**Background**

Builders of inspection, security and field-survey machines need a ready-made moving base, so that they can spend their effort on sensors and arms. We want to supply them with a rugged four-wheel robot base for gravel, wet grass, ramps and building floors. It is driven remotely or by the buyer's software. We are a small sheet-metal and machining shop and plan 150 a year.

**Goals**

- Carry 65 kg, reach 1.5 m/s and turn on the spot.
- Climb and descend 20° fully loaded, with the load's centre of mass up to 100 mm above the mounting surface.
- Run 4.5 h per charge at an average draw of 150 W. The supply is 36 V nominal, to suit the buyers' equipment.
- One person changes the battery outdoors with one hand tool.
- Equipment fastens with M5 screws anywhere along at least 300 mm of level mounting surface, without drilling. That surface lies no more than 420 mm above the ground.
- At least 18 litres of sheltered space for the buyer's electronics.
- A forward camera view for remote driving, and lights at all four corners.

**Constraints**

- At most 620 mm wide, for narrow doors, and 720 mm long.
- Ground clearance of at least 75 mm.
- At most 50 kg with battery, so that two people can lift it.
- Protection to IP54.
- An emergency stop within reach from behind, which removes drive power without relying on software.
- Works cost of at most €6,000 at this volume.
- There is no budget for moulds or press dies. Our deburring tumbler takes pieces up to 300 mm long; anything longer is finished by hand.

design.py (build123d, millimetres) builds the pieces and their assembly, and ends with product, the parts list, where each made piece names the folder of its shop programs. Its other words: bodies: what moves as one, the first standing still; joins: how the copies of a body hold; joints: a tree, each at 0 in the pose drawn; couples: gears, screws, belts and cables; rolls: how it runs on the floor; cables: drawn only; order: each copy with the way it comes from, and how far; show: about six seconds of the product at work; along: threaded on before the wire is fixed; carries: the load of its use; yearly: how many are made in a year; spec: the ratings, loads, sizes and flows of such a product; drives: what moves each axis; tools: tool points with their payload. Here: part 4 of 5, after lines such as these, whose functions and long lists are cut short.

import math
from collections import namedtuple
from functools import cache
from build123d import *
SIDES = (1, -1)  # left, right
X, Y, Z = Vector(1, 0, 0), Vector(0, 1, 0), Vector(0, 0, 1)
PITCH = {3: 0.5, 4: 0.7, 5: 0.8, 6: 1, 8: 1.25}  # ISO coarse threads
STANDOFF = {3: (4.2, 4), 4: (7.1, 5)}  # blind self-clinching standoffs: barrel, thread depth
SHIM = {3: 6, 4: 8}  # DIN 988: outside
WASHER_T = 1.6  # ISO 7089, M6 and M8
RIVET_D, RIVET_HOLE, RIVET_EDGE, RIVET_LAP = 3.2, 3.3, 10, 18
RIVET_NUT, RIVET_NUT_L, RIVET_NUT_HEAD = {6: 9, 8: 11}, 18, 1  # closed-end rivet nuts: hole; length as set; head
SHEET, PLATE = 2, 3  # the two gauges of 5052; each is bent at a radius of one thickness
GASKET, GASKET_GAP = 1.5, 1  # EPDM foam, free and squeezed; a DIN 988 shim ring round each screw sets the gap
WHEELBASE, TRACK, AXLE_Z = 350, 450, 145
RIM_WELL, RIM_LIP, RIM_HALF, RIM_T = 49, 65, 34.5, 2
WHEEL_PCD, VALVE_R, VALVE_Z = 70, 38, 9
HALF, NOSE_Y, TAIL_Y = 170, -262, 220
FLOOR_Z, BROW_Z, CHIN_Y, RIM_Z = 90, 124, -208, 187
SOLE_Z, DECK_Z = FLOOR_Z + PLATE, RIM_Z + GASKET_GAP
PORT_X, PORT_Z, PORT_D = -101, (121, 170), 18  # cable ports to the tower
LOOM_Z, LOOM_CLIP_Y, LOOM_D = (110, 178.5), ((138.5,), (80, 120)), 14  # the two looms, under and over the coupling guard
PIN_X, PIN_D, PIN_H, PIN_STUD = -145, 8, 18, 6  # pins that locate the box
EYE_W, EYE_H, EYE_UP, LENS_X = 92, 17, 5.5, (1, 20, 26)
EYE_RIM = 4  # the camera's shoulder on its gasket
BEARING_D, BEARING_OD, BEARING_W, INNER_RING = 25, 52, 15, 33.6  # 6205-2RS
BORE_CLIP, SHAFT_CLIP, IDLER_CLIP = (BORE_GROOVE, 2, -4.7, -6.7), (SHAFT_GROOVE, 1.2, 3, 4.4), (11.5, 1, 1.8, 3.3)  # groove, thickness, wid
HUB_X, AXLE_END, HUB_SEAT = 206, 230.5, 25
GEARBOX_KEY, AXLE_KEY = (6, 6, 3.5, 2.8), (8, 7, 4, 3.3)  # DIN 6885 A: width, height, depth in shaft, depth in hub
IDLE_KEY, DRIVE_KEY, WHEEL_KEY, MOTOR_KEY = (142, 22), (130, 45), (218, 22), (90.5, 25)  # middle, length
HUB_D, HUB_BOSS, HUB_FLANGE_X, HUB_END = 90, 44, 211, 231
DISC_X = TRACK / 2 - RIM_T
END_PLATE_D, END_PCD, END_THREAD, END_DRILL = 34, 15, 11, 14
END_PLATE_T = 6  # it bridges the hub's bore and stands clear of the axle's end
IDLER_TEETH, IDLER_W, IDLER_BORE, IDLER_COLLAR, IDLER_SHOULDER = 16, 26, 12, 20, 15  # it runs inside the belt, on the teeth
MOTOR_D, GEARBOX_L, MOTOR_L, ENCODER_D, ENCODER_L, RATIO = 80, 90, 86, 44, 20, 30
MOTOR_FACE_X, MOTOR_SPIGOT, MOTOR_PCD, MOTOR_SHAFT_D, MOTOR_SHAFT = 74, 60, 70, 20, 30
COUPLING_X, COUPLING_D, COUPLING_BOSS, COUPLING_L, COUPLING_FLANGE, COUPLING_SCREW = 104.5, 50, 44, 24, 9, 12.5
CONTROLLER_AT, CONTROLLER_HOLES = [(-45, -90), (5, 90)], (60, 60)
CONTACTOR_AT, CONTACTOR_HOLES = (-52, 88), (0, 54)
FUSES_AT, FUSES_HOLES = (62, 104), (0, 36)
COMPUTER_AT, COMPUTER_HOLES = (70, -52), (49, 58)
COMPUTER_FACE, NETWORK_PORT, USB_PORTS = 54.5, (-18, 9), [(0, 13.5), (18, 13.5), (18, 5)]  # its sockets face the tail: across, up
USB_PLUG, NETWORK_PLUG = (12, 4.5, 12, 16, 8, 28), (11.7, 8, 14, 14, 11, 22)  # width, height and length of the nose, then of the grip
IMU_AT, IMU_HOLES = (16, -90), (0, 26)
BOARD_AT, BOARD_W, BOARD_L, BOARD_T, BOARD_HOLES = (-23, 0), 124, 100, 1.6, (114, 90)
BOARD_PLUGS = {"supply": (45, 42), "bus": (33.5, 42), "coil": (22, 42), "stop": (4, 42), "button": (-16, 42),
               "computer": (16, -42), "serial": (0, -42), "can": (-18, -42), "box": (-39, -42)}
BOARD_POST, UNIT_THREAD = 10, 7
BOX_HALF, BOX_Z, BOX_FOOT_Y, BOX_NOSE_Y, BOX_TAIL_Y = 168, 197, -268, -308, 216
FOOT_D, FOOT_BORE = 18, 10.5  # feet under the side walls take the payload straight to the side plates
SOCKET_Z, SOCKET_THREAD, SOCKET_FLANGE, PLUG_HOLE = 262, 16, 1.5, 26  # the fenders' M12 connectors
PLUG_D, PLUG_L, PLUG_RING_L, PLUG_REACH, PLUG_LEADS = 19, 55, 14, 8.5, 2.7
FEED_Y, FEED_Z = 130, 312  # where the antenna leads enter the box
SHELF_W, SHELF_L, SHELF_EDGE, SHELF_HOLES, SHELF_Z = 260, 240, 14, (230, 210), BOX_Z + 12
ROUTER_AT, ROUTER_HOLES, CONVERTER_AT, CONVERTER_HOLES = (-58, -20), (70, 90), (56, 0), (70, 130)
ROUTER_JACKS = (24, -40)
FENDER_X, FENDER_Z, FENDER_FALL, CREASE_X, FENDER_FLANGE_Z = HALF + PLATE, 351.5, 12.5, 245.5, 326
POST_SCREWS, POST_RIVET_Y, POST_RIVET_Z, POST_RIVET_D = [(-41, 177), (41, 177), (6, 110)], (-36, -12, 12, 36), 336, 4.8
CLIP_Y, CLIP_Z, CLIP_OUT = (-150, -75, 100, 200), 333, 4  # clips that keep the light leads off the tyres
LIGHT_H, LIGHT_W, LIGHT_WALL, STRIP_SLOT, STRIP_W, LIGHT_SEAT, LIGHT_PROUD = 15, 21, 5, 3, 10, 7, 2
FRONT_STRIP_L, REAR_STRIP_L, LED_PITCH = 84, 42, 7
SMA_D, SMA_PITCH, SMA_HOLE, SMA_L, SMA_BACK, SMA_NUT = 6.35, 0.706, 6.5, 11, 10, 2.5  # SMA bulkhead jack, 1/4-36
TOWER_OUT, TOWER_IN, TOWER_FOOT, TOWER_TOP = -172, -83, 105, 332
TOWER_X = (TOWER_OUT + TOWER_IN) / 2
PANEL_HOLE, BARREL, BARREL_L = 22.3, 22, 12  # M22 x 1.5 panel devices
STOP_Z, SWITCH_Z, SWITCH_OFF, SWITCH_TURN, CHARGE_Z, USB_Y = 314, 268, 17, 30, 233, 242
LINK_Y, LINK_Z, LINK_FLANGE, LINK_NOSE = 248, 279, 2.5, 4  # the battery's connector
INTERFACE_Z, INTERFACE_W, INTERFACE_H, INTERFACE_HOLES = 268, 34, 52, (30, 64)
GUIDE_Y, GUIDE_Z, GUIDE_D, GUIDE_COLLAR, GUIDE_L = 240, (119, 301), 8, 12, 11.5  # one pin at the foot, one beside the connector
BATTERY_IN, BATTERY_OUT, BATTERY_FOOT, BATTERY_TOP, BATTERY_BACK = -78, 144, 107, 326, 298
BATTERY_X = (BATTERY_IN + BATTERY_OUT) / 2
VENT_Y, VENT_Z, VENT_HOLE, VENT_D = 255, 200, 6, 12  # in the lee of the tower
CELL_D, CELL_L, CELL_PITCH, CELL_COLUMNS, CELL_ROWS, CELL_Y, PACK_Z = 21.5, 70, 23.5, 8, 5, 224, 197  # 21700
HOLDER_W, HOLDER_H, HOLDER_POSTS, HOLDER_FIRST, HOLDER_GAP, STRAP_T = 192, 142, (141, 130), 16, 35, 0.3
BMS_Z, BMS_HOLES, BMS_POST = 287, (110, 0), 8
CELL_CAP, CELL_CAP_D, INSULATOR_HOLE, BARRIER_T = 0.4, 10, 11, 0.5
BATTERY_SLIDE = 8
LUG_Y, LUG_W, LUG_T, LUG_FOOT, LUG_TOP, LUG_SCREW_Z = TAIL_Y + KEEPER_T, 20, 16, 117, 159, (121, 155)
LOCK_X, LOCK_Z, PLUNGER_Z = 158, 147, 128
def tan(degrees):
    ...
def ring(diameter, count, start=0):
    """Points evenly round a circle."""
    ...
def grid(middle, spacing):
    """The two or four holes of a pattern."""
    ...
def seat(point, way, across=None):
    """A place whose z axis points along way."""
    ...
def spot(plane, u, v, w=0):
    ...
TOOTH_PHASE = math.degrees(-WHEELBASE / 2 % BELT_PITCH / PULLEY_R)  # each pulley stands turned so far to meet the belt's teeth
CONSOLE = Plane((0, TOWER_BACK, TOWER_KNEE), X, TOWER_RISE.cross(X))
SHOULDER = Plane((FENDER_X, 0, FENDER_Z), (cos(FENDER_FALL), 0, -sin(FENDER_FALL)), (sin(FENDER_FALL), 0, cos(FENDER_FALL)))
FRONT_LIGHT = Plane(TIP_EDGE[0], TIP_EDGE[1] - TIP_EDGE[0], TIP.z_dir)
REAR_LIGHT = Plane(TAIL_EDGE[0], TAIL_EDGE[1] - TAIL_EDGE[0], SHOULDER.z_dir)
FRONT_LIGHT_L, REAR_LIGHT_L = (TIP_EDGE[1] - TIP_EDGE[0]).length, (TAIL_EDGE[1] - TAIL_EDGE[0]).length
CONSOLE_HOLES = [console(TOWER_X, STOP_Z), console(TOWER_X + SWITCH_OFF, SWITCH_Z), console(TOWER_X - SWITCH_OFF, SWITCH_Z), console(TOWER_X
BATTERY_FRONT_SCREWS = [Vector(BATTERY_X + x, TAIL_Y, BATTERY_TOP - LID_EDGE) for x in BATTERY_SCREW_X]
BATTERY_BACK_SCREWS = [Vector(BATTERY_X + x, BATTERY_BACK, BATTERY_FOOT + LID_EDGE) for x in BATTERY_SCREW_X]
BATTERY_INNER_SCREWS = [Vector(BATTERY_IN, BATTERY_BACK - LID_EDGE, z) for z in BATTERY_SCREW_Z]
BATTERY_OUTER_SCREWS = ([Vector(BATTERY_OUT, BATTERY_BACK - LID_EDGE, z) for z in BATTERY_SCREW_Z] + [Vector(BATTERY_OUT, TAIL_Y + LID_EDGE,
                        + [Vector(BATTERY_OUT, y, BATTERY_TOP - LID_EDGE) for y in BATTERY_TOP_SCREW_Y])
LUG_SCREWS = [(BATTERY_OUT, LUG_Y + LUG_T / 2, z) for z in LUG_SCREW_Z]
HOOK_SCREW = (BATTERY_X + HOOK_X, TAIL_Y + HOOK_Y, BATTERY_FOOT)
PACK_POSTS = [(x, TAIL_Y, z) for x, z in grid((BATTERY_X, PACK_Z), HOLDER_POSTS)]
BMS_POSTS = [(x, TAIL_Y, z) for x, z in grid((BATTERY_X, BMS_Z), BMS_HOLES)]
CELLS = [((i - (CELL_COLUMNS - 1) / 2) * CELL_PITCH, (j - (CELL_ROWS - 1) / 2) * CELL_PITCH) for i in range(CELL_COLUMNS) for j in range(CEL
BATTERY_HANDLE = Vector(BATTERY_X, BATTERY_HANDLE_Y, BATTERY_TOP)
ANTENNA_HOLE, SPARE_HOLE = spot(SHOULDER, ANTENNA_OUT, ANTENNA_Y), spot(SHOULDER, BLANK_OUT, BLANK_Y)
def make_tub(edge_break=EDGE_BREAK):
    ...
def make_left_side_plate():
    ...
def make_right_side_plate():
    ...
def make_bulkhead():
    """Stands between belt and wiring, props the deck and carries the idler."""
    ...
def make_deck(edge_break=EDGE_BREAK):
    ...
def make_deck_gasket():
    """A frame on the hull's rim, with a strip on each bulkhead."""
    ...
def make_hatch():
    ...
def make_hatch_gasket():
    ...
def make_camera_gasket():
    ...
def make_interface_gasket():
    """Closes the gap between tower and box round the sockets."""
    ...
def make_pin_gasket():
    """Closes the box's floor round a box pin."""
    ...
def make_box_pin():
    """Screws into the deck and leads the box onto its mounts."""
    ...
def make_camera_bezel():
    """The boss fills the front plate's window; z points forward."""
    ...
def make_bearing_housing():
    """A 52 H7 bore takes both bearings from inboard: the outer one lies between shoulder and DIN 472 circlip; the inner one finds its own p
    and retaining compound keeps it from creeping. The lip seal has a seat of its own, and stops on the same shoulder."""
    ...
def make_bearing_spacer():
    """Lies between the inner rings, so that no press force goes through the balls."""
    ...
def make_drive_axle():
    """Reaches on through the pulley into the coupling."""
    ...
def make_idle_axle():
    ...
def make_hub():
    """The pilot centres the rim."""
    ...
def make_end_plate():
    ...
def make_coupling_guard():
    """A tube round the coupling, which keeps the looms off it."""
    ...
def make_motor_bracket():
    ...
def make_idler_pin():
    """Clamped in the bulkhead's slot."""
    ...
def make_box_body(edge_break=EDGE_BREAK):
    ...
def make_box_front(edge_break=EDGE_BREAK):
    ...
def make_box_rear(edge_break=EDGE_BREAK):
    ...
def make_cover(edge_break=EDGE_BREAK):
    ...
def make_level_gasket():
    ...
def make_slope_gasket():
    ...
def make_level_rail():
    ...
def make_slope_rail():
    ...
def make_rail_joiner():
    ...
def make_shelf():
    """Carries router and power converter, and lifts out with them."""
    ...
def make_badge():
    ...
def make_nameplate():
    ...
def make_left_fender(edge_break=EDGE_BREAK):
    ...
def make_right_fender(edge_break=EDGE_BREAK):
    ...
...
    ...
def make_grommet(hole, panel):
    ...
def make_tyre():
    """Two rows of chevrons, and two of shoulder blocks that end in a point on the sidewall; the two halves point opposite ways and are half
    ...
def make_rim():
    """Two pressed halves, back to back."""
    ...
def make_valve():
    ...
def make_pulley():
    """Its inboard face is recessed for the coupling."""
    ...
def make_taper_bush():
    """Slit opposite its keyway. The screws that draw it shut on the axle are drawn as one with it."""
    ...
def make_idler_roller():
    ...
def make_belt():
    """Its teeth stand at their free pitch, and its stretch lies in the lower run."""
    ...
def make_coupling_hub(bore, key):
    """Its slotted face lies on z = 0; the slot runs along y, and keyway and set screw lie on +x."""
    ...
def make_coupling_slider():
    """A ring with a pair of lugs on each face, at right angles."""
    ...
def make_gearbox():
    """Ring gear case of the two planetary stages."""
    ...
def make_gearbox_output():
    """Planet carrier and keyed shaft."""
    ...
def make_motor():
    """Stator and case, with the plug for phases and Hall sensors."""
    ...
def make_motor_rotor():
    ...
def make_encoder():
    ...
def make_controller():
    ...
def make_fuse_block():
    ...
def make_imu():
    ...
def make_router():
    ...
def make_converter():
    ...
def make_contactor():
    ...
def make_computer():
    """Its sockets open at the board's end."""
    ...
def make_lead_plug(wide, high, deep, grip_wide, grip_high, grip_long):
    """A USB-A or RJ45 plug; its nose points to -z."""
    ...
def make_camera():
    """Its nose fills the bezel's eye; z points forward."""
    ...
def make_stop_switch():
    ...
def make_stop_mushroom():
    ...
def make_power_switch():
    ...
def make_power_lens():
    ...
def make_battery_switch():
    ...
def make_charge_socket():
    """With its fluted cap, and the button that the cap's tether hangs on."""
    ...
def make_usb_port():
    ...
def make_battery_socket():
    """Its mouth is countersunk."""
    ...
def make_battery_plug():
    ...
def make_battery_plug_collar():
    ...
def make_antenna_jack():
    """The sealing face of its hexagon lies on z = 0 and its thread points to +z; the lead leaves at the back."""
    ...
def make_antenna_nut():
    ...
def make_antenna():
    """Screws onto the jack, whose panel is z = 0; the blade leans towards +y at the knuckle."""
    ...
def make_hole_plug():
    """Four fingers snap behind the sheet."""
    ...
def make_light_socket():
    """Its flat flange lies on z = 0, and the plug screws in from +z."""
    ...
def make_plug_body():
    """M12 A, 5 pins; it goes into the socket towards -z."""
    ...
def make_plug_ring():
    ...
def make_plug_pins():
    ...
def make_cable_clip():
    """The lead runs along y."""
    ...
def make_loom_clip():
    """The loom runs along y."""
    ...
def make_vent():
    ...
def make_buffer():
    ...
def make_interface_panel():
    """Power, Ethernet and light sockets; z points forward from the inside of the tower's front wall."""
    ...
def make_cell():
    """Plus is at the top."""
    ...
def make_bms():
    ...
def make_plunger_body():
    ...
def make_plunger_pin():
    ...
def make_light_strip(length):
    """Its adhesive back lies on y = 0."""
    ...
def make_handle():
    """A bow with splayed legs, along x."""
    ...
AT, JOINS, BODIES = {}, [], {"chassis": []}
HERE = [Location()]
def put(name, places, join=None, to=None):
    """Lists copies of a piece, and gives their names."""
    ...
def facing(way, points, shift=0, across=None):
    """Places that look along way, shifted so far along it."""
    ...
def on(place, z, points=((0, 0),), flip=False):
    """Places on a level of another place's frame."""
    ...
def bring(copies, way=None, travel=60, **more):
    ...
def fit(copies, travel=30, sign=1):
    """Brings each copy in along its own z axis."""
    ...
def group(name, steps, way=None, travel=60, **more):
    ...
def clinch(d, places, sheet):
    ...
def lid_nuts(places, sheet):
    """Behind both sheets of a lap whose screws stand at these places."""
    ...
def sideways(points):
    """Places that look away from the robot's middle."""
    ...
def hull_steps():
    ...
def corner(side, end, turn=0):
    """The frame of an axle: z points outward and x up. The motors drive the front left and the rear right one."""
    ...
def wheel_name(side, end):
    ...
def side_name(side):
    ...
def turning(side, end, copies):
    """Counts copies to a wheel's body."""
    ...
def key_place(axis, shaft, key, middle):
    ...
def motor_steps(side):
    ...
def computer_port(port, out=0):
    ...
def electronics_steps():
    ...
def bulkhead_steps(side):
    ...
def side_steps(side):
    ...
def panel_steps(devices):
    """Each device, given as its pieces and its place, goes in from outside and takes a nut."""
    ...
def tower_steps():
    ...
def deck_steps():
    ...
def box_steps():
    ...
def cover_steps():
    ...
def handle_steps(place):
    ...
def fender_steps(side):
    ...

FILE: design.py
def wheel_steps(side, end):
    axis, turns = corner(side, end, TOOTH_PHASE), lambda *piece: turning(side, end, put(*piece))
    rim = [axis * Pos(0, 0, TRACK / 2) * Rot(0, 0, 90 * side)]
    wheel = turns("Tyre", [seat((side * TRACK / 2, end * WHEELBASE / 2, AXLE_Z), X, Z)]) + turns("Rim", rim) + turns("Valve", rim)
    return (fit(turns("Key 8x7x22", key_place(axis, HUB_SEAT, AXLE_KEY, WHEEL_KEY[0])), 40) + fit(turns("Hub", [axis]), 80)
            + fit(turns("End plate", on(axis, HUB_END)), 60) + fit(turns("Cap screw M5x12", on(axis, HUB_END + END_PLATE_T, ring(END_PCD, 3, 60))), 60)
            + bring(wheel, X * side, 120) + fit(turns("Wheel bolt", on(axis, DISC_X + 2 * RIM_T, ring(WHEEL_PCD, 4, 45))), 70))


def pack_steps(pack):
    """Ten groups of four cells in series: down one half of the block and up the other."""
    low, half, row = CELL_Y - TAIL_Y, CELL_COLUMNS * CELL_PITCH / 4, lambda j: (j - (CELL_ROWS - 1) / 2) * CELL_PITCH
    posts = grid((0, 0), HOLDER_POSTS)
    holders = put("Cell holder", on(pack, HOLDER_FIRST) + on(pack, HOLDER_FIRST + PLATE + HOLDER_GAP))
    flipped = lambda x, y: (round(y / CELL_PITCH) + (x > 0)) % 2
    cells = put("Cell", [on(pack, low + CELL_L * flipped(*p), [p], flipped(*p))[0] for p in CELLS], "glue", holders)
    JOINS.extend([cell, holders[1], "glue"] for cell in cells)
    steps = bring(holders[:1]) + fit(put("Pack spacer", on(pack, HOLDER_FIRST + PLATE, posts), "glue", holders)) + bring(holders[1:], Y) + bring(cells, Y, 90)
    under = lambda x, y, halves: [cell for cell, (u, v) in zip(cells, CELLS) if abs(u - x) < halves * half and abs(v - y) < CELL_PITCH - 1]
    groups = [(s * half, row(j)) for s in SIDES for j in range(CELL_ROWS)]
    papers = put("Cell insulator", [on(pack, low + (CELL_CAP if flipped(*p) else CELL_L - CELL_CAP), [p], flipped(*p))[0] for p in groups])
    JOINS.extend([paper, cell, "glue"] for paper, middle in zip(papers, groups) for cell in under(*middle, 1))
    steps += fit(papers)
    faces = [[("Series strap", 1, [(s * half, row(j)) for s in SIDES for j in (0.5, 2.5)]), ("Bridge strap", 2, [(0, row(CELL_ROWS - 1))])],
             [("Series strap", 1, [(s * half, row(j)) for s in SIDES for j in (1.5, 3.5)]), ("End strap", 1, [(s * half, row(0)) for s in SIDES])]]
    for rear, straps in enumerate(faces):
        for name, halves, middles in straps:
            copies = put(name, on(pack, low + CELL_L * rear, middles, not rear))
            JOINS.extend([copy, cell, "weld"] for copy, middle in zip(copies, middles) for cell in under(*middle, halves))
            steps += fit(copies)
    return group("cell block", steps, Y, 100) + fit(put("Cap screw M4x45", on(pack, HOLDER_FIRST + 2 * PLATE + HOLDER_GAP, posts)), 90)


def lining_steps(pad, barrier, sheet, way):
    """A foam pad is stuck to the sheet, and the barrier onto the pad."""
    foam = put("Cell pad", pad, "glue", sheet)
    return bring(foam, way, 100) + bring(put("Cell barrier", barrier, "glue", foam), way, 100)


def battery_steps():
    pack, case, lid = seat((BATTERY_X, TAIL_Y, PACK_Z), Y, X), put("Battery case", HERE), put("Battery cover", HERE)
    lug, bms = put("Lock lug", HERE), seat((BATTERY_X, TAIL_Y + BMS_POST, BMS_Z), Y, X)
    front_screws, back_screws, side_screws = facing(-Y, BATTERY_FRONT_SCREWS), facing(Y, BATTERY_BACK_SCREWS), sideways(BATTERY_OUTER_SCREWS + BATTERY_INNER_SCREWS)
    cover = bring(lid) + lid_nuts(front_screws + side_screws, lid) + handle_steps(seat(BATTERY_HANDLE, Z, X))
    cover += lining_steps(on(pack, BATTERY_BACK - TAIL_Y - SHEET - GASKET), on(pack, CELL_Y - TAIL_Y + CELL_L + STRAP_T), lid, -Y)
    steps = (bring(case) + fit(put("Blind standoff M4x16", facing(Y, PACK_POSTS), "press", case) + put("Blind standoff M3x8", facing(Y, BMS_POSTS), "press", case), 25, -1)
             + lid_nuts(back_screws, case) + fit(put("Guide socket", facing(-X, [(BATTERY_IN, GUIDE_Y, z) for z in GUIDE_Z]), "crimp", case))
             + clinch(4, facing(Z, [HOOK_SCREW], SHEET), case) + fit(put("Hook screw", facing(-Z, [HOOK_SCREW])))
             + bring(lug, X) + fit(put("Sealing screw M4x8", facing(-X, LUG_SCREWS, SHEET))) + fit(put("Battery vent", facing(-X, [(BATTERY_IN, VENT_Y, VENT_Z)]), "glue", case))
             + panel_steps([(["Battery plug", "Battery plug collar"], seat((BATTERY_IN, LINK_Y, LINK_Z), -X, Y))])
             + lining_steps(on(pack, SHEET), on(pack, CELL_Y - TAIL_Y - STRAP_T - BARRIER_T), case, Y)
             + fit(put("Protection board", [bms]), 90) + fit(put("Button screw M3x5", on(bms, BOARD_T, grid((0, 0), BMS_HOLES))), 90)
             + pack_steps(pack) + group("battery cover", cover, Y, 100)
             + fit(put("Sealing screw M3x6", front_screws + back_screws + side_screws)))
    plunger, lock = facing(Y, [(LOCK_X, LUG_Y + LUG_T, PLUNGER_Z)], across=X), seat((LOCK_X, LUG_Y + LUG_T, LOCK_Z), Y)
    return (group("battery", steps, path=[[BATTERY_SLIDE, 0, 0], [0, 130, 0]])
            + fit(put("Safety pin body", plunger) + put("Safety pin", plunger), 100) + fit(put("Washer M6", [lock]), 100) + fit(put("Lock screw", on(lock, WASHER_T)), 100))


CORNERS = [(1, -1), (1, 1), (-1, 1), (-1, -1)]  # side, end
ORDER = (hull_steps() + motor_steps(1) + motor_steps(-1) + bulkhead_steps(1) + bulkhead_steps(-1) + side_steps(1) + side_steps(-1) + electronics_steps()
         + tower_steps() + deck_steps() + box_steps() + fender_steps(1) + fender_steps(-1) + cover_steps()
         + [step for place in CORNERS for step in wheel_steps(*place)] + battery_steps())

if __name__ == "__main__":
    assembly = Compound(children=[
        *[place * make_tub() for place in AT["Hull tub"]],  # Hull tub
        *[place * make_left_side_plate() for place in AT["Left side plate"]],  # Left side plate
        *[place * make_right_side_plate() for place in AT["Right side plate"]],  # Right side plate
        *[place * make_bulkhead() for place in AT["Bulkhead"]],  # Bulkhead
        *[place * make_deck() for place in AT["Deck"]],  # Deck
        *[place * make_deck_gasket() for place in AT["Deck gasket"]],  # Deck gasket
        *[place * make_hatch() for place in AT["Hatch"]],  # Hatch
        *[place * make_hatch_gasket() for place in AT["Hatch gasket"]],  # Hatch gasket
        *[place * make_camera_gasket() for place in AT["Camera gasket"]],  # Camera gasket
        *[place * make_interface_gasket() for place in AT["Interface gasket"]],  # Interface gasket
        *[place * make_pin_gasket() for place in AT["Pin gasket"]],  # Pin gasket
        *[place * make_box_pin() for place in AT["Box pin"]],  # Box pin
        *[place * make_camera_bezel() for place in AT["Camera bezel"]],  # Camera bezel
        *[place * make_bearing_housing() for place in AT["Bearing housing"]],  # Bearing housing
        *[place * make_bearing_spacer() for place in AT["Bearing spacer"]],  # Bearing spacer
        *[place * make_drive_axle() for place in AT["Drive axle"]],  # Drive axle
        *[place * make_idle_axle() for place in AT["Idle axle"]],  # Idle axle
        *[place * make_hub() for place in AT["Hub"]],  # Hub
        *[place * make_end_plate() for place in AT["End plate"]],  # End plate
        *[place * make_coupling_guard() for place in AT["Coupling guard"]],  # Coupling guard
        *[place * make_motor_bracket() for place in AT["Motor bracket"]],  # Motor bracket
        *[place * make_idler_pin() for place in AT["Idler pin"]],  # Idler pin
        *[place * make_box_body() for place in AT["Box body"]],  # Box body
        *[place * make_box_front() for place in AT["Box front"]],  # Box front
        *[place * make_box_rear() for place in AT["Box rear"]],  # Box rear
        *[place * make_cover() for place in AT["Cover"]],  # Cover
        *[place * make_level_gasket() for place in AT["Level gasket"]],  # Level gasket
        *[place * make_slope_gasket() for place in AT["Slope gasket"]],  # Slope gasket
        *[place * make_level_rail() for place in AT["Level rail"]],  # Level rail
        *[place * make_slope_rail() for place in AT["Slope rail"]],  # Slope rail
        *[place * make_rail_joiner() for place in AT["Rail joiner"]],  # Rail joiner
        *[place * make_shelf() for place in AT["Shelf"]],  # Shelf
        *[place * make_badge() for place in AT["Badge"]],  # Badge
        *[place * make_nameplate() for place in AT["Nameplate"]],  # Nameplate
        *[place * make_left_fender() for place in AT["Left fender"]],  # Left fender
        *[place * make_right_fender() for place in AT["Right fender"]],  # Right fender
        *[place * make_left_post() for place in AT["Left fender post"]],  # Left fender post
        *[place * make_right_post() for place in AT["Right fender post"]],  # Right fender post
        *[place * make_left_front_diffuser() for place in AT["Left front diffuser"]],  # Left front diffuser
        *[place * make_left_rear_diffuser() for place in AT["Left rear diffuser"]],  # Left rear diffuser
        *[place * make_right_front_diffuser() for place in AT["Right front diffuser"]],  # Right front diffuser
        *[place * make_right_rear_diffuser() for place in AT["Right rear diffuser"]],  # Right rear diffuser
        *[place * make_tower_body() for place in AT["Tower body"]],  # Tower body
        *[place * make_tower_panel() for place in AT["Tower panel"]],  # Tower panel
        *[place * make_guide_pin() for place in AT["Guide pin"]],  # Guide pin
        *[place * make_battery_case() for place in AT["Battery case"]],  # Battery case
        *[place * make_battery_cover() for place in AT["Battery cover"]],  # Battery cover
        *[place * make_cell_holder() for place in AT["Cell holder"]],  # Cell holder
        *[place * make_series_strap() for place in AT["Series strap"]],  # Series strap
        *[place * make_bridge_strap() for place in AT["Bridge strap"]],  # Bridge strap
        *[place * make_end_strap() for place in AT["End strap"]],  # End strap
        *[place * make_cell_pad() for place in AT["Cell pad"]],  # Cell pad
        *[place * make_cell_insulator() for place in AT["Cell insulator"]],  # Cell insulator
        *[place * make_cell_barrier() for place in AT["Cell barrier"]],  # Cell barrier
        *[place * make_ledge() for place in AT["Battery ledge"]],  # Battery ledge
        *[place * make_lock_lug() for place in AT["Lock lug"]],  # Lock lug
        *[place * make_keeper() for place in AT["Battery keeper"]],  # Battery keeper
        *[place * make_safety_board() for place in AT["Safety board"]],  # Safety board
        *[place * make_cap_screw(3, 8) for place in AT["Cap screw M3x8"]],  # Cap screw M3x8
        *[place * make_cap_screw(4, 45) for place in AT["Cap screw M4x45"]],  # Cap screw M4x45
        *[place * make_cap_screw(5, 8) for place in AT["Cap screw M5x8"]],  # Cap screw M5x8
        *[place * make_cap_screw(5, 12) for place in AT["Cap screw M5x12"]],  # Cap screw M5x12
        *[place * make_cap_screw(6, 16) for place in AT["Cap screw M6x16"]],  # Cap screw M6x16
        *[place * make_cap_screw(6, 20) for place in AT["Cap screw M6x20"]],  # Cap screw M6x20
        *[place * make_cap_screw(8, 20) for place in AT["Cap screw M8x20"]],  # Cap screw M8x20
        *[place * make_cap_screw(4, 10) for place in AT["Cover screw"]],  # Cover screw
        *[place * make_cap_screw(4, 6) for place in AT["Hook screw"]],  # Hook screw
        *[place * make_button_screw(3, 6) for place in AT["Sealing screw M3x6"]],  # Sealing screw M3x6
        *[place * make_button_screw(3, 8) for place in AT["Sealing screw M3x8"]],  # Sealing screw M3x8
        *[place * make_button_screw(3, 10) for place in AT["Sealing screw M3x10"]],  # Sealing screw M3x10
        *[place * make_button_screw(4, 8) for place in AT["Sealing screw M4x8"]],  # Sealing screw M4x8
        *[place * make_button_screw(4, 12) for place in AT["Sealing screw M4x12"]],  # Sealing screw M4x12
        *[place * make_button_screw(4, 25) for place in AT["Sealing screw M4x25"]],  # Sealing screw M4x25
        *[place * make_button_screw(5, 8) for place in AT["Sealing screw M5x8"]],  # Sealing screw M5x8
        *[place * make_button_screw(5, 12) for place in AT["Sealing screw M5x12"]],  # Sealing screw M5x12
        *[place * make_button_screw(6, 10) for place in AT["Sealing screw M6x10"]],  # Sealing screw M6x10
        *[place * make_button_screw(6, 16) for place in AT["Sealing screw M6x16"]],  # Sealing screw M6x16
        *[place * make_button_screw(6, 20) for place in AT["Sealing screw M6x20"]],  # Sealing screw M6x20
        *[place * make_cap_screw(8, 16) for place in AT["Wheel bolt"]],  # Wheel bolt
        *[place * make_cap_screw(6, 30) for place in AT["Lock screw"]],  # Lock screw
        *[place * make_button_screw(3, 5) for place in AT["Button screw M3x5"]],  # Button screw M3x5
        *[place * make_button_screw(4, 6) for place in AT["Button screw M4x6"]],  # Button screw M4x6
        *[place * make_button_screw(4, 8) for place in AT["Button screw M4x8"]],  # Button screw M4x8
        *[place * make_set_screw(5, 6) for place in AT["Set screw M5x6"]],  # Set screw M5x6
        *[place * make_clinch_nut(3) for place in AT["Clinch nut M3"]],  # Clinch nut M3
        *[place * make_clinch_nut(4) for place in AT["Clinch nut M4"]],  # Clinch nut M4
        *[place * make_standoff(3, 8) for place in AT["Blind standoff M3x8"]],  # Blind standoff M3x8
        *[place * make_standoff(3, 10) for place in AT["Blind standoff M3x10"]],  # Blind standoff M3x10
        *[place * make_standoff(4, 12) for place in AT["Blind standoff M4x12"]],  # Blind standoff M4x12
        *[place * make_standoff(4, 16) for place in AT["Blind standoff M4x16"]],  # Blind standoff M4x16
        *[place * make_stud(3, 15) for place in AT["Stud M3x15"]],  # Stud M3x15
        *[place * make_stud(4, 12) for place in AT["Stud M4x12"]],  # Stud M4x12
        *[place * make_lock_nut(3) for place in AT["Lock nut M3"]],  # Lock nut M3
        *[place * make_lock_nut(4) for place in AT["Lock nut M4"]],  # Lock nut M4
        *[place * make_sleeve(12, 6.4, WASHER_T) for place in AT["Washer M6"]],  # Washer M6
        *[place * make_sleeve(16, 8.4, WASHER_T) for place in AT["Washer M8"]],  # Washer M8

        *[place * make_sleeve(BEARING_OD, INNER_RING + 0.1, BEARING_W) for place in AT["Bearing outer ring"]],  # Bearing outer ring
        *[place * make_sleeve(INNER_RING, BEARING_D, BEARING_W) for place in AT["Bearing inner ring"]],  # Bearing inner ring
        *[place * make_o_ring() for place in AT["O-ring"]],  # O-ring
        *[place * make_rivet(RIVET_D, 2 * SHEET) for place in AT["Rivet"]],  # Rivet
        *[place * make_rivet(POST_RIVET_D, SHEET + PLATE) for place in AT["Post rivet"]],  # Post rivet
        *[place * make_rivet_nut(GUIDE_D) for place in AT["Guide socket"]],  # Guide socket
        *[place * make_sleeve(SHIM[3], 3.1, GASKET_GAP) for place in AT["Shim ring 3"]],  # Shim ring 3
        *[place * make_sleeve(SHIM[4], 4.1, GASKET_GAP) for place in AT["Shim ring 4"]],  # Shim ring 4
        *[place * make_buffer() for place in AT["Motor buffer"]],  # Motor buffer
        *[place * make_cable_clip() for place in AT["Cable clip"]],  # Cable clip
        *[place * make_loom_clip() for place in AT["Loom clip"]],  # Loom clip
        *[place * make_light_socket() for place in AT["Fender socket"]],  # Fender socket
        *[place * make_panel_nut(SOCKET_THREAD) for place in AT["Socket nut"]],  # Socket nut
        *[place * make_plug_body() for place in AT["Fender plug body"]],  # Fender plug body
        *[place * make_plug_ring() for place in AT["Fender plug ring"]],  # Fender plug ring
        *[place * make_plug_pins() for place in AT["Fender plug pins"]],  # Fender plug pins
        *[place * make_rivet_nut(6) for place in AT["Rivet nut M6"]],  # Rivet nut M6
        *[place * make_panel_nut(BARREL) for place in AT["Panel nut"]],  # Panel nut
        *[place * make_slot_nut() for place in AT["Slot nut"]],  # Slot nut
        *[place * make_sleeve(12, 6.4, BOX_Z - DECK_Z - PLATE - RIVET_NUT_HEAD) for place in AT["Box spacer"]],  # Box spacer
        *[place * make_sleeve(FOOT_D, FOOT_BORE, BOX_Z - DECK_Z - PLATE) for place in AT["Box foot"]],  # Box foot
        *[place * make_sleeve(8, 4.3, HOLDER_GAP) for place in AT["Pack spacer"]],  # Pack spacer
        *[place * make_key(GEARBOX_KEY, MOTOR_KEY[1]) for place in AT["Key 6x6x25"]],  # Key 6x6x25
        *[place * make_key(AXLE_KEY, DRIVE_KEY[1]) for place in AT["Key 8x7x45"]],  # Key 8x7x45
        *[place * make_key(AXLE_KEY, WHEEL_KEY[1]) for place in AT["Key 8x7x22"]],  # Key 8x7x22
        *[place * make_circlip(*BORE_CLIP) for place in AT["Circlip 52"]],  # Circlip 52
        *[place * make_circlip(*SHAFT_CLIP) for place in AT["Circlip 25"]],  # Circlip 25
        *[place * make_circlip(*IDLER_CLIP) for place in AT["Circlip 12"]],  # Circlip 12
        *[place * make_shaft_seal() for place in AT["Shaft seal"]],  # Shaft seal
        *[place * make_grommet(PORT_D, SHEET + PLATE) for place in AT["Port grommet"]],  # Port grommet
        *[place * make_tyre() for place in AT["Tyre"]],  # Tyre
        *[place * make_rim() for place in AT["Rim"]],  # Rim
        *[place * make_valve() for place in AT["Valve"]],  # Valve
        *[place * make_pulley() for place in AT["Pulley"]],  # Pulley
        *[place * make_taper_bush() for place in AT["Taper bush"]],  # Taper bush
        *[place * make_belt() for place in AT["Belt"]],  # Belt
        *[place * make_sleeve(IDLER_SHOULDER, IDLER_BORE, IDLER_W) for place in AT["Idler sleeve"]],  # Idler sleeve
        *[place * make_idler_roller() for place in AT["Idler roller"]],  # Idler roller
        *[place * make_coupling_hub(MOTOR_SHAFT_D, GEARBOX_KEY) for place in AT["Coupling"]],  # Coupling
        *[place * make_coupling_slider() for place in AT["Coupling slider"]],  # Coupling slider
        *[place * make_coupling_hub(BEARING_D, AXLE_KEY) for place in AT["Axle coupling"]],  # Axle coupling
        *[place * make_gearbox() for place in AT["Gearbox"]],  # Gearbox
        *[place * make_gearbox_output() for place in AT["Gearbox output"]],  # Gearbox output
        *[place * make_motor() for place in AT["Motor"]],  # Motor
        *[place * make_motor_rotor() for place in AT["Motor rotor"]],  # Motor rotor
        *[place * make_encoder() for place in AT["Encoder"]],  # Encoder
        *[place * make_controller() for place in AT["Motor controller"]],  # Motor controller
        *[place * make_contactor() for place in AT["Contactor"]],  # Contactor
        *[place * make_fuse_block() for place in AT["Fuse block"]],  # Fuse block
        *[place * make_imu() for place in AT["Inertial unit"]],  # Inertial unit
        *[place * make_computer() for place in AT["Computer"]],  # Computer
        *[place * make_lead_plug(*USB_PLUG) for place in AT["USB plug"]],  # USB plug
        *[place * make_lead_plug(*NETWORK_PLUG) for place in AT["Network plug"]],  # Network plug
        *[place * make_camera() for place in AT["Camera"]],  # Camera
        *[place * make_router() for place in AT["Router"]],  # Router
        *[place * make_antenna() for place in AT["Antenna"]],  # Antenna
        *[place * make_antenna_jack() for place in AT["Antenna jack"]],  # Antenna jack
        *[place * make_antenna_nut() for place in AT["Antenna nut"]],  # Antenna nut
        *[place * make_hole_plug() for place in AT["Hole plug"]],  # Hole plug
        *[place * make_converter() for place in AT["Power converter"]],  # Power converter
        *[place * make_stop_switch() for place in AT["Stop switch"]],  # Stop switch
        *[place * make_stop_mushroom() for place in AT["Stop mushroom"]],  # Stop mushroom
        *[place * make_power_switch() for place in AT["Power switch"]],  # Power switch
        *[place * make_power_lens() for place in AT["Power lens"]],  # Power lens
        *[place * make_battery_switch() for place in AT["Battery switch"]],  # Battery switch
        *[place * make_charge_socket() for place in AT["Charge socket"]],  # Charge socket
        *[place * make_usb_port() for place in AT["USB port"]],  # USB port
        *[place * make_battery_socket() for place in AT["Battery socket"]],  # Battery socket
        *[place * make_battery_plug() for place in AT["Battery plug"]],  # Battery plug
        *[place * make_battery_plug_collar() for place in AT["Battery plug collar"]],  # Battery plug collar
        *[place * make_vent() for place in AT["Battery vent"]],  # Battery vent
        *[place * make_interface_panel() for place in AT["Interface panel"]],  # Interface panel
        *[place * make_cell() for place in AT["Cell"]],  # Cell
        *[place * make_bms() for place in AT["Protection board"]],  # Protection board
        *[place * make_plunger_body() for place in AT["Safety pin body"]],  # Safety pin body
        *[place * make_plunger_pin() for place in AT["Safety pin"]],  # Safety pin
        *[place * make_light_strip(FRONT_STRIP_L) for place in AT["Front light strip"]],  # Front light strip
        *[place * make_light_strip(REAR_STRIP_L) for place in AT["Rear light strip"]],  # Rear light strip
        *[place * make_handle() for place in AT["Handle"]],  # Handle
    ])


# ---------------------------------------------------------------- the product

BLACK, RED, ANODISED = "#1b1b1d paint", "#e8321e paint", "black anodised"
SHEET_ALLOY, BAR_ALLOY = "aluminium 5052-H32", "aluminium 6061-T6"
WHEEL = "pneumatic wheel 290 x 97, turf tread, two-part steel rim"
GEARMOTOR = "brushless motor 36 V 500 W 3150 rpm with planetary gearbox 30:1 and encoder, 80 mm frame"
IDLER = "toothed idler pulley AT10, 16 teeth, 26 wide, on sealed bearings, bore 12"
PULLEY = "timing pulley AT10, 22 teeth, for a 25 mm belt, aluminium, with steel taper bush 1108, bore 25 with keyway"
STOP_BUTTON = "emergency stop button 22 mm, twist release, 2 NC, IP65"
POWER_BUTTON = "lit push button 22 mm, 12 V, IP65"
FENDER_PLUG = "circular cable plug M12 A, 5 pins, straight, gland for two leads, 60 V, 4 A, IP67"
BATTERY_PLUG = "blind-mate battery plug 22 mm, 60 V 70 A with last-mate signal pins, insert floats 1 mm, IP67"
PLUNGER = "index plunger M8x1, pin 4, travel 4, small red knob"


def made(folder, material, finish, **more):
    return {"folder": folder, "material": material, "finish": finish, **more}


def bought(name, material, finish, grams, **more):
    return {"bought": name, "material": material, "finish": finish, "grams": grams, **more}


def thread(d, start, end, male=False, at=(0, 0), pitch=None):
    return {"male": male, "d": d, "pitch": pitch or PITCH[d], "from": [*at, start], "to": [*at, end]}


def sealing_screw(d, length, finish="stainless steel", head="button"):
    """The O-ring lies in a groove under the head and is not drawn."""
    return bought(f"sealing screw M{d}x{length}, {head} head with O-ring, stainless", "stainless steel", finish, round(0.0055 * d * d * (length + 1.3 * d), 1), threads=[thread(d, 0, -length, True)])


def coupling_hub(bore, key, grams):
    screw = {"male": False, "d": 5, "pitch": PITCH[5], "from": [COUPLING_BOSS / 2, 0, COUPLING_SCREW], "to": [bore / 2 + key[3], 0, COUPLING_SCREW]}
    return bought(f"Oldham coupling hub 50 x 24, bore {bore} with keyway, steel, 100 N m", "steel", "blackened steel", grams, threads=[screw])


def blind_standoff(d, length):
    barrel, deep = STANDOFF[d]
    return bought(f"blind clinch standoff M{d}x{length}, barrel {barrel}, zinc-plated steel", "zinc steel", "zinc steel", round(0.0053 * barrel ** 2 * length, 1), threads=[thread(d, length, length - deep)])


def hinge(name, x, y, z):
    return {"name": name, "type": "hinge", "on": "chassis", "moves": name, "at": [x, y, z], "axis": [1, 0, 0]}


def couples(k, side):
    """The motor's gearing, the belt to the other wheel and the idler of the kth side."""
    name, driven, pulley = side_name(side), wheel_name(side, -side), f"Pulley-{2 * k - 1}"
    return [{"follows": f"{name} rotor", "drive": driven, "ratio": RATIO, "between": [f"Motor rotor-{k}", f"Gearbox output-{k}"], "unit": True},
            {"follows": wheel_name(side, side), "drive": driven, "between": [f"Pulley-{2 * k}", pulley], "belt": f"Belt-{k}"},
            {"follows": f"{name} idler", "drive": driven, "between": [f"Idler roller-{k}", pulley], "belt": f"Belt-{k}"}]


BARREL_THREAD = thread(BARREL, 0, -BARREL_L, True, pitch=1.5)


def cable(d, colour, *corners):
    """Straight runs from corner to corner, bent at a little over three diameters."""
    points = [Vector(p) for p in corners]
    ways = [(b - a).normalized() for a, b in zip(points, points[1:])]
    marks = [(points[0], ways[0])]
    for point, before, after in zip(points[1:], ways, ways[1:]):
        reach = 3.2 * d * tan(before.get_angle(after) / 2)
        marks += [(point - before * reach, before), (point + after * reach, after)]
    marks.append((points[-1], ways[-1]))
    return {"d": d, "finish": f"{colour} rubber", "through": [["chassis", [round(v, 2) for v in point], [round(v, 4) for v in way]] for point, way in marks]}


def bridge(start, end, height):
    """Up from one terminal, across at that height, and down to the other."""
    return start, (*start[:2], height), (*end[:2], height), end


def plug(name, dx=0):
    return BOARD_AT[0] + BOARD_PLUGS[name][0] + dx, BOARD_AT[1] + BOARD_PLUGS[name][1], FLOOR_Z + BOARD_POST + BOARD_T


def terminal(k, dx, row):
    """On the kth motor controller: row 1 faces the motor's end of the hull and takes the supply, row -1 takes the motor."""
    x, y = CONTROLLER_AT[k]
    return x + dx, y + math.copysign(24, y) * row, SOLE_Z + 27


def fuse(k, dy):
    return FUSES_AT[0] + 12 * (k - 1), FUSES_AT[1] + dy, SOLE_Z + 26


def minus_bar(k):
    return FUSES_AT[0] + 12 * (k - 1), FUSES_AT[1] + 18, SOLE_Z + 21


def loom(y, port, dx, dz):
    """From that y in the tower through a port, and past the coupling guard to the loom's clips."""
    x, z = PORT_X + dx, PORT_Z[port] + dz
    return (x, y, z + 20), (x, y, z), (x, TAIL_Y - 8, z), (x, TAIL_Y - 34, LOOM_Z[port] + dz)


def downlead(start, way, y, *place):
    """From the back of a device, down the tower at that y and into a loom."""
    start = Vector(start)
    bend = start + way * ((y - start.Y) / way.Y if way.Y else 18)
    return start, bend, (bend.X, y, min(bend.Z - 20, PORT_Z[place[0]] + 70)), *loom(y, *place)


def to_board(lead, name):
    x, _, z = lead[-1]
    end = plug(name)
    return *lead, (x, end[1], z), (*end[:2], z), end


def uplead(lead, y, height, end):
    """Out of the low channel beside the bulkhead, and over to a terminal."""
    x, _, z = lead[-1]
    return *lead, (x, y, z), (x, y, height), (*end[:2], height), end


def to_computer(lead, y, port, plug):
    """Across at that y, down, and into the back of a plug."""
    x, _, z = lead[-1]
    end = computer_port(port, plug[-1])
    return *lead, (x, y, z), (end[0], y, z), (end[0], y, end[2]), end


def fender_cables(side):
    """Lights: from the interface panel to the socket in the box's wall, and from its plug through the clips to each strip.
    Antenna: from the router to the jack in the box's wall, and from there to the one in the fender."""
    flip = lambda p: (side * Vector(p).X, Vector(p).Y, Vector(p).Z)
    x, back, gland, clips = TOWER_X + side * 3, BOX_HALF - 15, BOX_HALF + SOCKET_FLANGE - PLUG_REACH + PLUG_L, FENDER_X + SHEET + CLIP_OUT
    cables = [cable(5, "black", (x, TAIL_Y, INTERFACE_Z + 16), (x, 140, INTERFACE_Z + 16), *map(flip, [(back - 32, 50, SOCKET_Z), (back - 32, 0, SOCKET_Z), (back, 0, SOCKET_Z)]))]
    for end, last, plane, length in [(-1, CLIP_Y[0], FRONT_LIGHT, FRONT_LIGHT_L), (1, CLIP_Y[-1], REAR_LIGHT, REAR_LIGHT_L)]:
        y = end * PLUG_LEADS
        way = [(gland - 12, y, SOCKET_Z), (gland + 15, y, SOCKET_Z), (gland + 15, y, SOCKET_Z + 45), (clips, end * 58, CLIP_Z), (clips, last + end * 14, CLIP_Z),
               spot(plane, length / 2, LIGHT_W + 14, -4), spot(plane, length / 2, LIGHT_WALL + STRIP_SLOT, -4)]
        cables.append(cable(4, "black", *map(flip, way)))
    jack, wall, under = (ROUTER_AT[0] + side * ROUTER_JACKS[0], ROUTER_AT[1] + ROUTER_JACKS[1]), BOX_HALF - SHEET, ANTENNA_HOLE - SHOULDER.z_dir * (SHEET + SMA_BACK)
    return cables + [cable(2.8, "black", (*jack, SHELF_Z + SHEET + 38), (*jack, FEED_Z), flip((wall - 40, FEED_Y, FEED_Z)), flip((wall - SMA_BACK, FEED_Y, FEED_Z))),
                     cable(2.8, "black", *map(flip, [(wall + SMA_L, FEED_Y, FEED_Z), (wall + 36, FEED_Y, FEED_Z), under - SHOULDER.z_dir * 22, under]))]


def sense_leads():
    """From each strap between two groups of cells, round the side of the block to the protection board."""
    front, rear, board, edge = CELL_Y + 5, CELL_Y + CELL_L - 5, TAIL_Y + BMS_POST + 9, CELL_COLUMNS * CELL_PITCH / 2 - 5.5
    row, leads = lambda j: PACK_Z + ((CELL_ROWS - 1) / 2 - j) * CELL_PITCH, []
    for s, k in [(s, k) for s in SIDES for k in (0, 1)]:
        x, out, z = BATTERY_X + s * edge, BATTERY_X + s * (HOLDER_W / 2 + 2 + 1.5 * k), BMS_Z - 10 + 1.5 * k
        low, inner = row(0.5 + 2 * k), BATTERY_X + s * (20 - 1.5 * k)
        leads.append([(x, CELL_Y, low), (x, front, low), (out, front, low), (out, front, z), (BATTERY_X + s * (BMS_HOLES[0] / 2 + 5), front, z)])
        low = row(1.5 + 2 * k)
        leads.append([(x, CELL_Y + CELL_L, low), (x, rear, low), (out, rear, low), (out, rear, z - 13), (inner, rear, z - 13), (inner, rear, BMS_Z - 10), (inner, board, BMS_Z - 10)])
    x, out, low = BATTERY_X + CELL_PITCH * 2, BATTERY_X + HOLDER_W / 2 + 5, row(CELL_ROWS - 1) - 6
    leads.append([(x, CELL_Y, low), (x, front, low), (x, front, low - 24), (out, front, low - 24), (out, front, BMS_Z - 7), (BATTERY_X + BMS_HOLES[0] / 2 + 5, front, BMS_Z - 7)])
    return [cable(1.2, "yellow", *lead) for lead in leads]


def wiring():
    inward, link, rear = -CONSOLE.z_dir, TOWER_IN - 16, TAIL_Y + SHEET + 10
    stop, button, switch, charger = [hole + inward * depth for hole, depth in zip(CONSOLE_HOLES, (22, 28, 28, 22))]
    coil = [(CONTACTOR_AT[0], CONTACTOR_AT[1] + s * 10, SOLE_Z + 46) for s in SIDES]
    computer = lambda dx, dy: (COMPUTER_AT[0] + dx, COMPUTER_AT[1] + dy, FLOOR_Z + BOARD_POST + BOARD_T)
    cap = Plane(CONSOLE_HOLES[3], X, CONSOLE.z_dir)
    tab_y, pole, bms_y, face = CELL_Y + CELL_L, CELL_COLUMNS * CELL_PITCH / 4, TAIL_Y + BMS_POST + 9, BATTERY_IN + 14
    motor_x, motor_y, encoder_y = GEARBOX_L + MOTOR_L - MOTOR_FACE_X - 17, WHEELBASE / 2 - MOTOR_D / 2 - 6, (WHEELBASE - ENCODER_D) / 2
    usb, ethernet = (TOWER_X + 6, USB_Y - 3, TOWER_TOP - 13), downlead((TOWER_X, rear, INTERFACE_Z), Y, 256, 1, -2, 3.4)
    router, converter = (ROUTER_AT[0], ROUTER_AT[1] + 40, SHELF_Z + SHEET + 34), (CONVERTER_AT[0] - 6, CONVERTER_AT[1] + 50, SHELF_Z + SHEET + 34)
    return [
        # in the battery
        cable(5, "red", (BATTERY_X - pole, tab_y, 277), (BATTERY_X - pole, LINK_Y + 4, 277), (face, LINK_Y + 4, 277)),
        cable(5, "black", (BATTERY_X + pole - 4, tab_y, 278), (BATTERY_X + pole - 4, bms_y, 278)),
        cable(5, "black", (10, bms_y, 284), (10, LINK_Y + 8, 284), (face, LINK_Y + 1, 284)),
        cable(3, "white", (BATTERY_X + CELL_PITCH / 2, bms_y, 280), (BATTERY_X + CELL_PITCH / 2, 255, 280), (BATTERY_X + CELL_PITCH / 2, 255, PACK_Z + 2 * CELL_PITCH + CELL_D / 2)),
        cable(2, "grey", (face, LINK_Y - 4, 282), (-8, LINK_Y - 4, 282), (-8, bms_y, 282)),
        *sense_leads(),
        # power
        cable(5, "red", *uplead(downlead((link, LINK_Y - 3, LINK_Z), -X, LINK_Y - 3, 0, 2.8, 1.8), 106, 160, fuse(0, 0))),
        cable(5, "black", *uplead(downlead((link, LINK_Y + 3, LINK_Z), -X, LINK_Y + 3, 0, -2.8, 1.8), 116, 166, minus_bar(1))),
        cable(4, "grey", *uplead(downlead(charger, inward, 264, 0, 2.4, -3.2), 98, 166, fuse(2, 8))),
        cable(4, "grey", *uplead(downlead((TOWER_X - 8, rear, INTERFACE_Z - 16), Y, 256, 0, -2.4, -3.2), 66, 169, fuse(1, -8))),
        cable(5, "red", *bridge(fuse(0, -8), coil[0], 166)),
        cable(4, "red", *bridge(coil[1], terminal(1, -10, 1), 172)),
        cable(4, "red", *bridge(coil[1], terminal(0, -10, 1), 160)),
        cable(4, "black", *bridge(minus_bar(0), terminal(1, 12, 1), 140)),
        cable(4, "black", *bridge(minus_bar(2), terminal(0, 0, 1), 174)),
        cable(3, "grey", *bridge(fuse(2, 3), plug("supply"), 134)),
        cable(2, "red", *bridge(plug("bus"), coil[1], 157)),
        # motors and encoders
        *[cable(7, "orange", (s * motor_x, s * motor_y, AXLE_Z), (s * motor_x, terminal(k, 0, -1)[1], AXLE_Z), (*terminal(k, 14, -1)[:2], AXLE_Z), terminal(k, 14, -1)) for k, s in enumerate((-1, 1))],
        *[cable(3, "grey", (s * 105, s * encoder_y, AXLE_Z), (s * 105, s * 74, AXLE_Z), (s * 105, s * 74, 102), (CONTROLLER_AT[k][0] + s * 35, s * 74, 102)) for k, s in enumerate((-1, 1))],
        # signals
        cable(3, "yellow", *to_board(downlead(stop + X * 5, inward, 243, 1, 4.6, -1.2), "stop")),
        cable(3, "grey", *to_board(downlead(button, inward, 246, 1, 1.8, -3.6), "button")),
        cable(3, "grey", switch, switch + inward * 14, (TOWER_X, LINK_Y, LINK_Z + 6), (link, LINK_Y, LINK_Z + 6)),
        cable(3, "white", *to_board(downlead((TOWER_X - 8, rear, INTERFACE_Z + 16), Y, 259, 1, -4.7, -1.2), "box")),
        cable(5, "blue", *to_computer(ethernet, 44, NETWORK_PORT, NETWORK_PLUG)),
        cable(4, "black", *to_computer([usb, (*usb[:2], 225), *loom(USB_Y - 3, 1, 3, 3)], 56, USB_PORTS[0], USB_PLUG)),
        cable(3, "yellow", *bridge(plug("coil"), (CONTACTOR_AT[0] + 13, CONTACTOR_AT[1], SOLE_Z + 40), 148)),
        cable(3, "red", *bridge(plug("computer"), computer(-22, 10), 126)),
        cable(3, "grey", *bridge(plug("serial"), computer(-22, -4), 132)),
        cable(3, "purple", *bridge(plug("can"), terminal(0, -20, -1), 136)),
        cable(3, "purple", *bridge(terminal(0, -12, -1), terminal(1, -18, -1), 132)),
        cable(3, "black", *to_computer([(*IMU_AT, SOLE_Z + 14), (*IMU_AT, 140)], 60, USB_PORTS[2], USB_PLUG)),
        cable(3, "black", (EYE_W / 2 + EYE_RIM, -240, 160), (101, -240, 160), (101, -210, 176), (101, 20, 176), computer_port(USB_PORTS[1], 44)[:2] + (176,),
              computer_port(USB_PORTS[1], 44), computer_port(USB_PORTS[1], USB_PLUG[-1])),
        # in the box
        cable(5, "blue", (TOWER_X, TAIL_Y, INTERFACE_Z), (TOWER_X, 150, INTERFACE_Z), (*router[:2], INTERFACE_Z), router),
        cable(4, "grey", (TOWER_X, TAIL_Y, INTERFACE_Z - 16), (TOWER_X, 180, INTERFACE_Z - 16), (-40, 120, 282), (*converter[:2], 272), converter),
        cable(3, "red", *bridge((converter[0] - 12, converter[1] - 20, converter[2]), (router[0] + 20, *router[1:]), 262)),
        *fender_cables(1), *fender_cables(-1),
        # the tether of the charge socket's cap
        cable(1.2, "black", spot(cap, -3, 0, 18), spot(cap, -26, 1, 18), spot(cap, -26, -10, 7), spot(cap, -11.5, -11.5, 2)),
    ]


product = {
    "name": "Four-wheel outdoor robot base",
    "yearly": 150,
    "pieces": {
        "Hull tub": made("tub", SHEET_ALLOY, BLACK),
        "Left side plate": made("left_side_plate", BAR_ALLOY, BLACK),
        "Right side plate": made("right_side_plate", BAR_ALLOY, BLACK),
        "Bulkhead": made("bulkhead", SHEET_ALLOY, "aluminium"),
        "Deck": made("deck", SHEET_ALLOY, BLACK),
        "Deck gasket": made("deck_gasket", "foam", "black foam"),
        "Hatch": made("hatch", SHEET_ALLOY, BLACK),
        "Hatch gasket": made("hatch_gasket", "foam", "black foam"),
        "Camera gasket": made("camera_gasket", "foam", "black foam"),
        "Interface gasket": made("interface_gasket", "foam", "black foam"),
        "Pin gasket": made("pin_gasket", "foam", "black foam"),
        "Box pin": made("box_pin", "stainless steel 303", "stainless steel", threads=[thread(4, -2, -PIN_STUD, True)]),
        "Camera bezel": made("camera_bezel", BAR_ALLOY, BLACK),
        "Bearing housing": made("bearing_housing", BAR_ALLOY, ANODISED),
        "Bearing spacer": made("bearing_spacer", "mild steel S235", "blackened steel"),
        "Drive axle": made("drive_axle", "steel C45", "blackened steel"),
        "Idle axle": made("idle_axle", "steel C45", "blackened steel"),
        "Hub": made("hub", "aluminium 7075-T6", ANODISED),
        "End plate": made("end_plate", "mild steel S235", "blackened steel"),
        "Coupling guard": made("coupling_guard", "aluminium 6063-T6", "aluminium"),
        "Motor bracket": made("motor_bracket", BAR_ALLOY, "aluminium"),
        "Idler pin": made("idler_pin", "stainless steel 303", "stainless steel"),
        "Box body": made("box_body", SHEET_ALLOY, BLACK),
        "Box front": made("box_front", SHEET_ALLOY, BLACK),
        "Box rear": made("box_rear", SHEET_ALLOY, BLACK),
        "Cover": made("cover", SHEET_ALLOY, BLACK),
        "Level gasket": made("level_gasket", "foam", "black foam"),
        "Slope gasket": made("slope_gasket", "foam", "black foam"),
        "Level rail": made("level_rail", "aluminium 6063-T6", ANODISED),
        "Slope rail": made("slope_rail", "aluminium 6063-T6", ANODISED),
        "Rail joiner": made("rail_joiner", SHEET_ALLOY, BLACK),
        "Shelf": made("shelf", SHEET_ALLOY, "aluminium"),
        "Badge": made("badge", "stainless steel 304", "stainless steel"),
        "Nameplate": made("nameplate", "stainless steel 304", "stainless steel"),
        "Left fender": made("left_fender", SHEET_ALLOY, RED),
        "Right fender": made("right_fender", SHEET_ALLOY, RED),
        "Left fender post": made("left_post", SHEET_ALLOY, BLACK),
        "Right fender post": made("right_post", SHEET_ALLOY, BLACK),
        "Left front diffuser": made("left_front_diffuser", "resin", "white plastic"),
        "Left rear diffuser": made("left_rear_diffuser", "resin", "white plastic"),
        "Right front diffuser": made("right_front_diffuser", "resin", "white plastic"),
        "Right rear diffuser": made("right_rear_diffuser", "resin", "white plastic"),
        "Tower body": made("tower_body", SHEET_ALLOY, BLACK),
        "Tower panel": made("tower_panel", SHEET_ALLOY, BLACK),
        "Guide pin": made("guide_pin", "stainless steel 303", "stainless steel"),
        "Battery case": made("battery_case", SHEET_ALLOY, BLACK),
        "Battery cover": made("battery_cover", SHEET_ALLOY, BLACK),
        "Cell holder": made("cell_holder", "ABS V0", "black plastic"),
        "Series strap": made("series_strap", "copper", "copper"),
        "Bridge strap": made("bridge_strap", "copper", "copper"),
        "End strap": made("end_strap", "copper", "copper"),
        "Cell pad": made("cell_pad", "foam", "black foam"),
        "Cell insulator": made("cell_insulator", "card", "#4f6b57 plastic"),
        "Cell barrier": made("cell_barrier", "PC V0", "black plastic"),
        "Battery ledge": made("ledge", BAR_ALLOY, ANODISED),
        "Lock lug": made("lock_lug", BAR_ALLOY, ANODISED),
        "Battery keeper": made("keeper", BAR_ALLOY, ANODISED),
        "Safety board": made("safety_board", "FR4", "green plastic"),
        "Cap screw M3x8": {"bought": "ISO4762 M3x8"},
        "Cap screw M4x45": {"bought": "ISO4762 M4x45"},
        "Cap screw M5x8": {"bought": "ISO4762 M5x8"},
        "Cap screw M5x12": {"bought": "ISO4762 M5x12"},
        "Cap screw M6x16": {"bought": "ISO4762 M6x16"},
        "Cap screw M6x20": {"bought": "ISO4762 M6x20"},
        "Cap screw M8x20": {"bought": "ISO4762 M8x20"},
        "Cover screw": sealing_screw(4, 10, "blackened steel", "socket cap"),
        "Hook screw": sealing_screw(4, 6, head="socket cap"),
        "Sealing screw M3x6": sealing_screw(3, 6),
        "Sealing screw M3x8": sealing_screw(3, 8),
        "Sealing screw M3x10": sealing_screw(3, 10),
        "Sealing screw M4x8": sealing_screw(4, 8),
        "Sealing screw M4x12": sealing_screw(4, 12),
        "Sealing screw M4x25": sealing_screw(4, 25),
        "Sealing screw M5x8": sealing_screw(5, 8),
        "Sealing screw M5x12": sealing_screw(5, 12),
        "Sealing screw M6x10": sealing_screw(6, 10),
        "Sealing screw M6x16": sealing_screw(6, 16),
        "Sealing screw M6x20": sealing_screw(6, 20),
        "Wheel bolt": {"bought": "ISO4762 M8x16"},
        "Lock screw": {"bought": "ISO4762 M6x30", "finish": "zinc steel"},
        "Button screw M3x5": {"bought": "ISO7380 M3x5", "finish": "zinc steel"},
        "Button screw M4x6": {"bought": "ISO7380 M4x6", "finish": "zinc steel"},
        "Button screw M4x8": {"bought": "ISO7380 M4x8", "finish": "zinc steel"},
        "Set screw M5x6": {"bought": "ISO4026 M5x6"},
        "Clinch nut M3": {"bought": "CLINCH M3"},
        "Clinch nut M4": {"bought": "CLINCH M4"},
        "Blind standoff M3x8": blind_standoff(3, 8),
        "Blind standoff M3x10": blind_standoff(3, 10),
        "Blind standoff M4x12": blind_standoff(4, 12),
        "Blind standoff M4x16": blind_standoff(4, 16),
        "Stud M3x15": {"bought": "STUD M3x15", "finish": "#e8321e paint"},
        "Stud M4x12": {"bought": "STUD M4x12", "finish": "#e8321e paint"},
        "Lock nut M3": {"bought": "ISO10511 M3"},
        "Lock nut M4": {"bought": "ISO10511 M4"},
        "Washer M6": {"bought": "ISO7089 M6"},
        "Washer M8": {"bought": "ISO7089 M8"},
        "Bearing outer ring": {"bought": "BEARING 6205"},
        "Bearing inner ring": {"bought": "BEARING 6205"},
        "O-ring": {"bought": "ORING 56x2"},
        "Rivet": bought("sealed blind rivet 3.2 x 8, dome, closed end, aluminium, grip 3.5 to 5", "aluminium", "aluminium", 0.3, set=True),
        "Post rivet": bought("blind rivet 4.8 x 10, dome, aluminium, grip 4 to 6", "aluminium", "aluminium", 0.9, set=True),
        "Guide socket": bought("sealed blind rivet nut M8, flat head, closed end, for 2 mm sheet, steel", "zinc steel", "zinc steel", 8, threads=[thread(8, -8, -15)]),
        "Shim ring 3": bought("shim ring 3 x 6 x 1, stainless, DIN 988", "stainless steel", "stainless steel", 0.2),
        "Shim ring 4": bought("shim ring 4 x 8 x 1, stainless, DIN 988", "stainless steel", "stainless steel", 0.3),
        "Motor buffer": bought("self-adhesive rubber buffer 20 x 13", "rubber", "black rubber", 4),
        "Cable clip": bought("self-adhesive cable clip for 4 mm, nylon", "PA6", "black plastic", 0.8),
        "Loom clip": bought("self-adhesive cable clip for a 14 mm bundle, nylon", "PA6", "black plastic", 1.6),
        "Fender socket": bought("circular connector M12 A, 5 pins, panel socket with flat sealing flange, 60 V, 4 A, IP67", "brass", "nickel", 18, threads=[thread(SOCKET_THREAD, 0, -15, True, pitch=1.5), thread(12, SOCKET_FLANGE, SOCKET_FLANGE - 9, pitch=1)]),
        "Socket nut": bought("panel nut M16 x 1.5", "brass", "nickel", 4, threads=[thread(SOCKET_THREAD, 0, 4, pitch=1.5)]),
        "Fender plug body": bought(FENDER_PLUG, "pa66", "black plastic", 8.9),
        "Fender plug ring": bought(FENDER_PLUG, "brass, nickel plated", "nickel", 13.5, threads=[thread(12, 0, PLUG_REACH, True, pitch=1)]),
        "Fender plug pins": bought(FENDER_PLUG, "brass, gold plated", "gold", 0.51),
        "Rivet nut M6": bought("sealed blind rivet nut M6, flat head, closed end, for 3 mm sheet, steel", "zinc steel", "zinc steel", 6, threads=[thread(6, -6, -15)]),
        "Panel nut": bought("panel nut M22 x 1.5", "brass", "nickel", 7, threads=[thread(BARREL, 0, 4, pitch=1.5)]),
        "Slot nut": bought("sliding T-slot nut for profile, slot 6, M5, steel", "zinc steel", "zinc steel", 2.3, threads=[thread(5, 0.8, -3.4)]),
        "Box spacer": bought("spacer 12 x 6.4 x 5, aluminium", "aluminium", "aluminium", 1.3),
        "Box foot": bought("spacer 18 x 10.5 x 6, aluminium", "aluminium", "aluminium", 2.7),
        "Pack spacer": bought("spacer 8 x 4.3 x 35, nylon", "PA6", "white plastic", 1.4),
        "Key 6x6x25": bought("parallel key DIN6885 A 6 x 6 x 25, steel C45", "steel C45", "bright steel", 6.7),
        "Key 8x7x45": bought("parallel key DIN6885 A 8 x 7 x 45, steel C45", "steel C45", "bright steel", 19),
        "Key 8x7x22": bought("parallel key DIN6885 A 8 x 7 x 22, steel C45", "steel C45", "bright steel", 8.9),
        "Circlip 52": bought("bore circlip DIN 472 52 x 2, groove 55 x 2.15", "spring steel", "blackened steel", 8.8, flexible=True),
        "Circlip 25": bought("shaft circlip DIN 471 25 x 1.2, groove 23.9 x 1.3", "spring steel", "blackened steel", 1.8, flexible=True),
        "Circlip 12": bought("shaft circlip DIN 471 12 x 1, groove 11.5 x 1.1", "spring steel", "blackened steel", 0.5, flexible=True),

        "Shaft seal": bought("rotary shaft seal 32 x 45 x 6, type A, nbr", "rubber", "black rubber", 9),
        "Port grommet": bought("rubber grommet for an 18 mm hole, 18 x 14, 5 mm panel", "rubber", "black rubber", 2),
        "Tyre": bought(WHEEL, "rubber", "#252526 rubber", 1250),
        "Rim": bought(WHEEL, "steel", "#0e0e10 paint", 520),
        "Valve": bought(WHEEL, "brass", "brass", 9),
        "Pulley": bought(PULLEY, "aluminium", "aluminium", 190),
        "Taper bush": bought(PULLEY, "steel", "blackened steel", 95),
        "Belt": bought("high-torque polyurethane timing belt 25 AT10/920, steel cord, 2300 N working pull", "TPU", "#c9c4b4 rubber", 150),
        "Idler sleeve": bought(IDLER, "steel", "bright steel", 13),
        "Idler roller": bought(IDLER, "aluminium", "aluminium", 110),
        "Coupling": coupling_hub(MOTOR_SHAFT_D, GEARBOX_KEY, 240),
        "Coupling slider": bought("Oldham coupling slider 50, bronze, 100 N m, offset to 1 mm", "phosphor bronze", "bronze", 80),
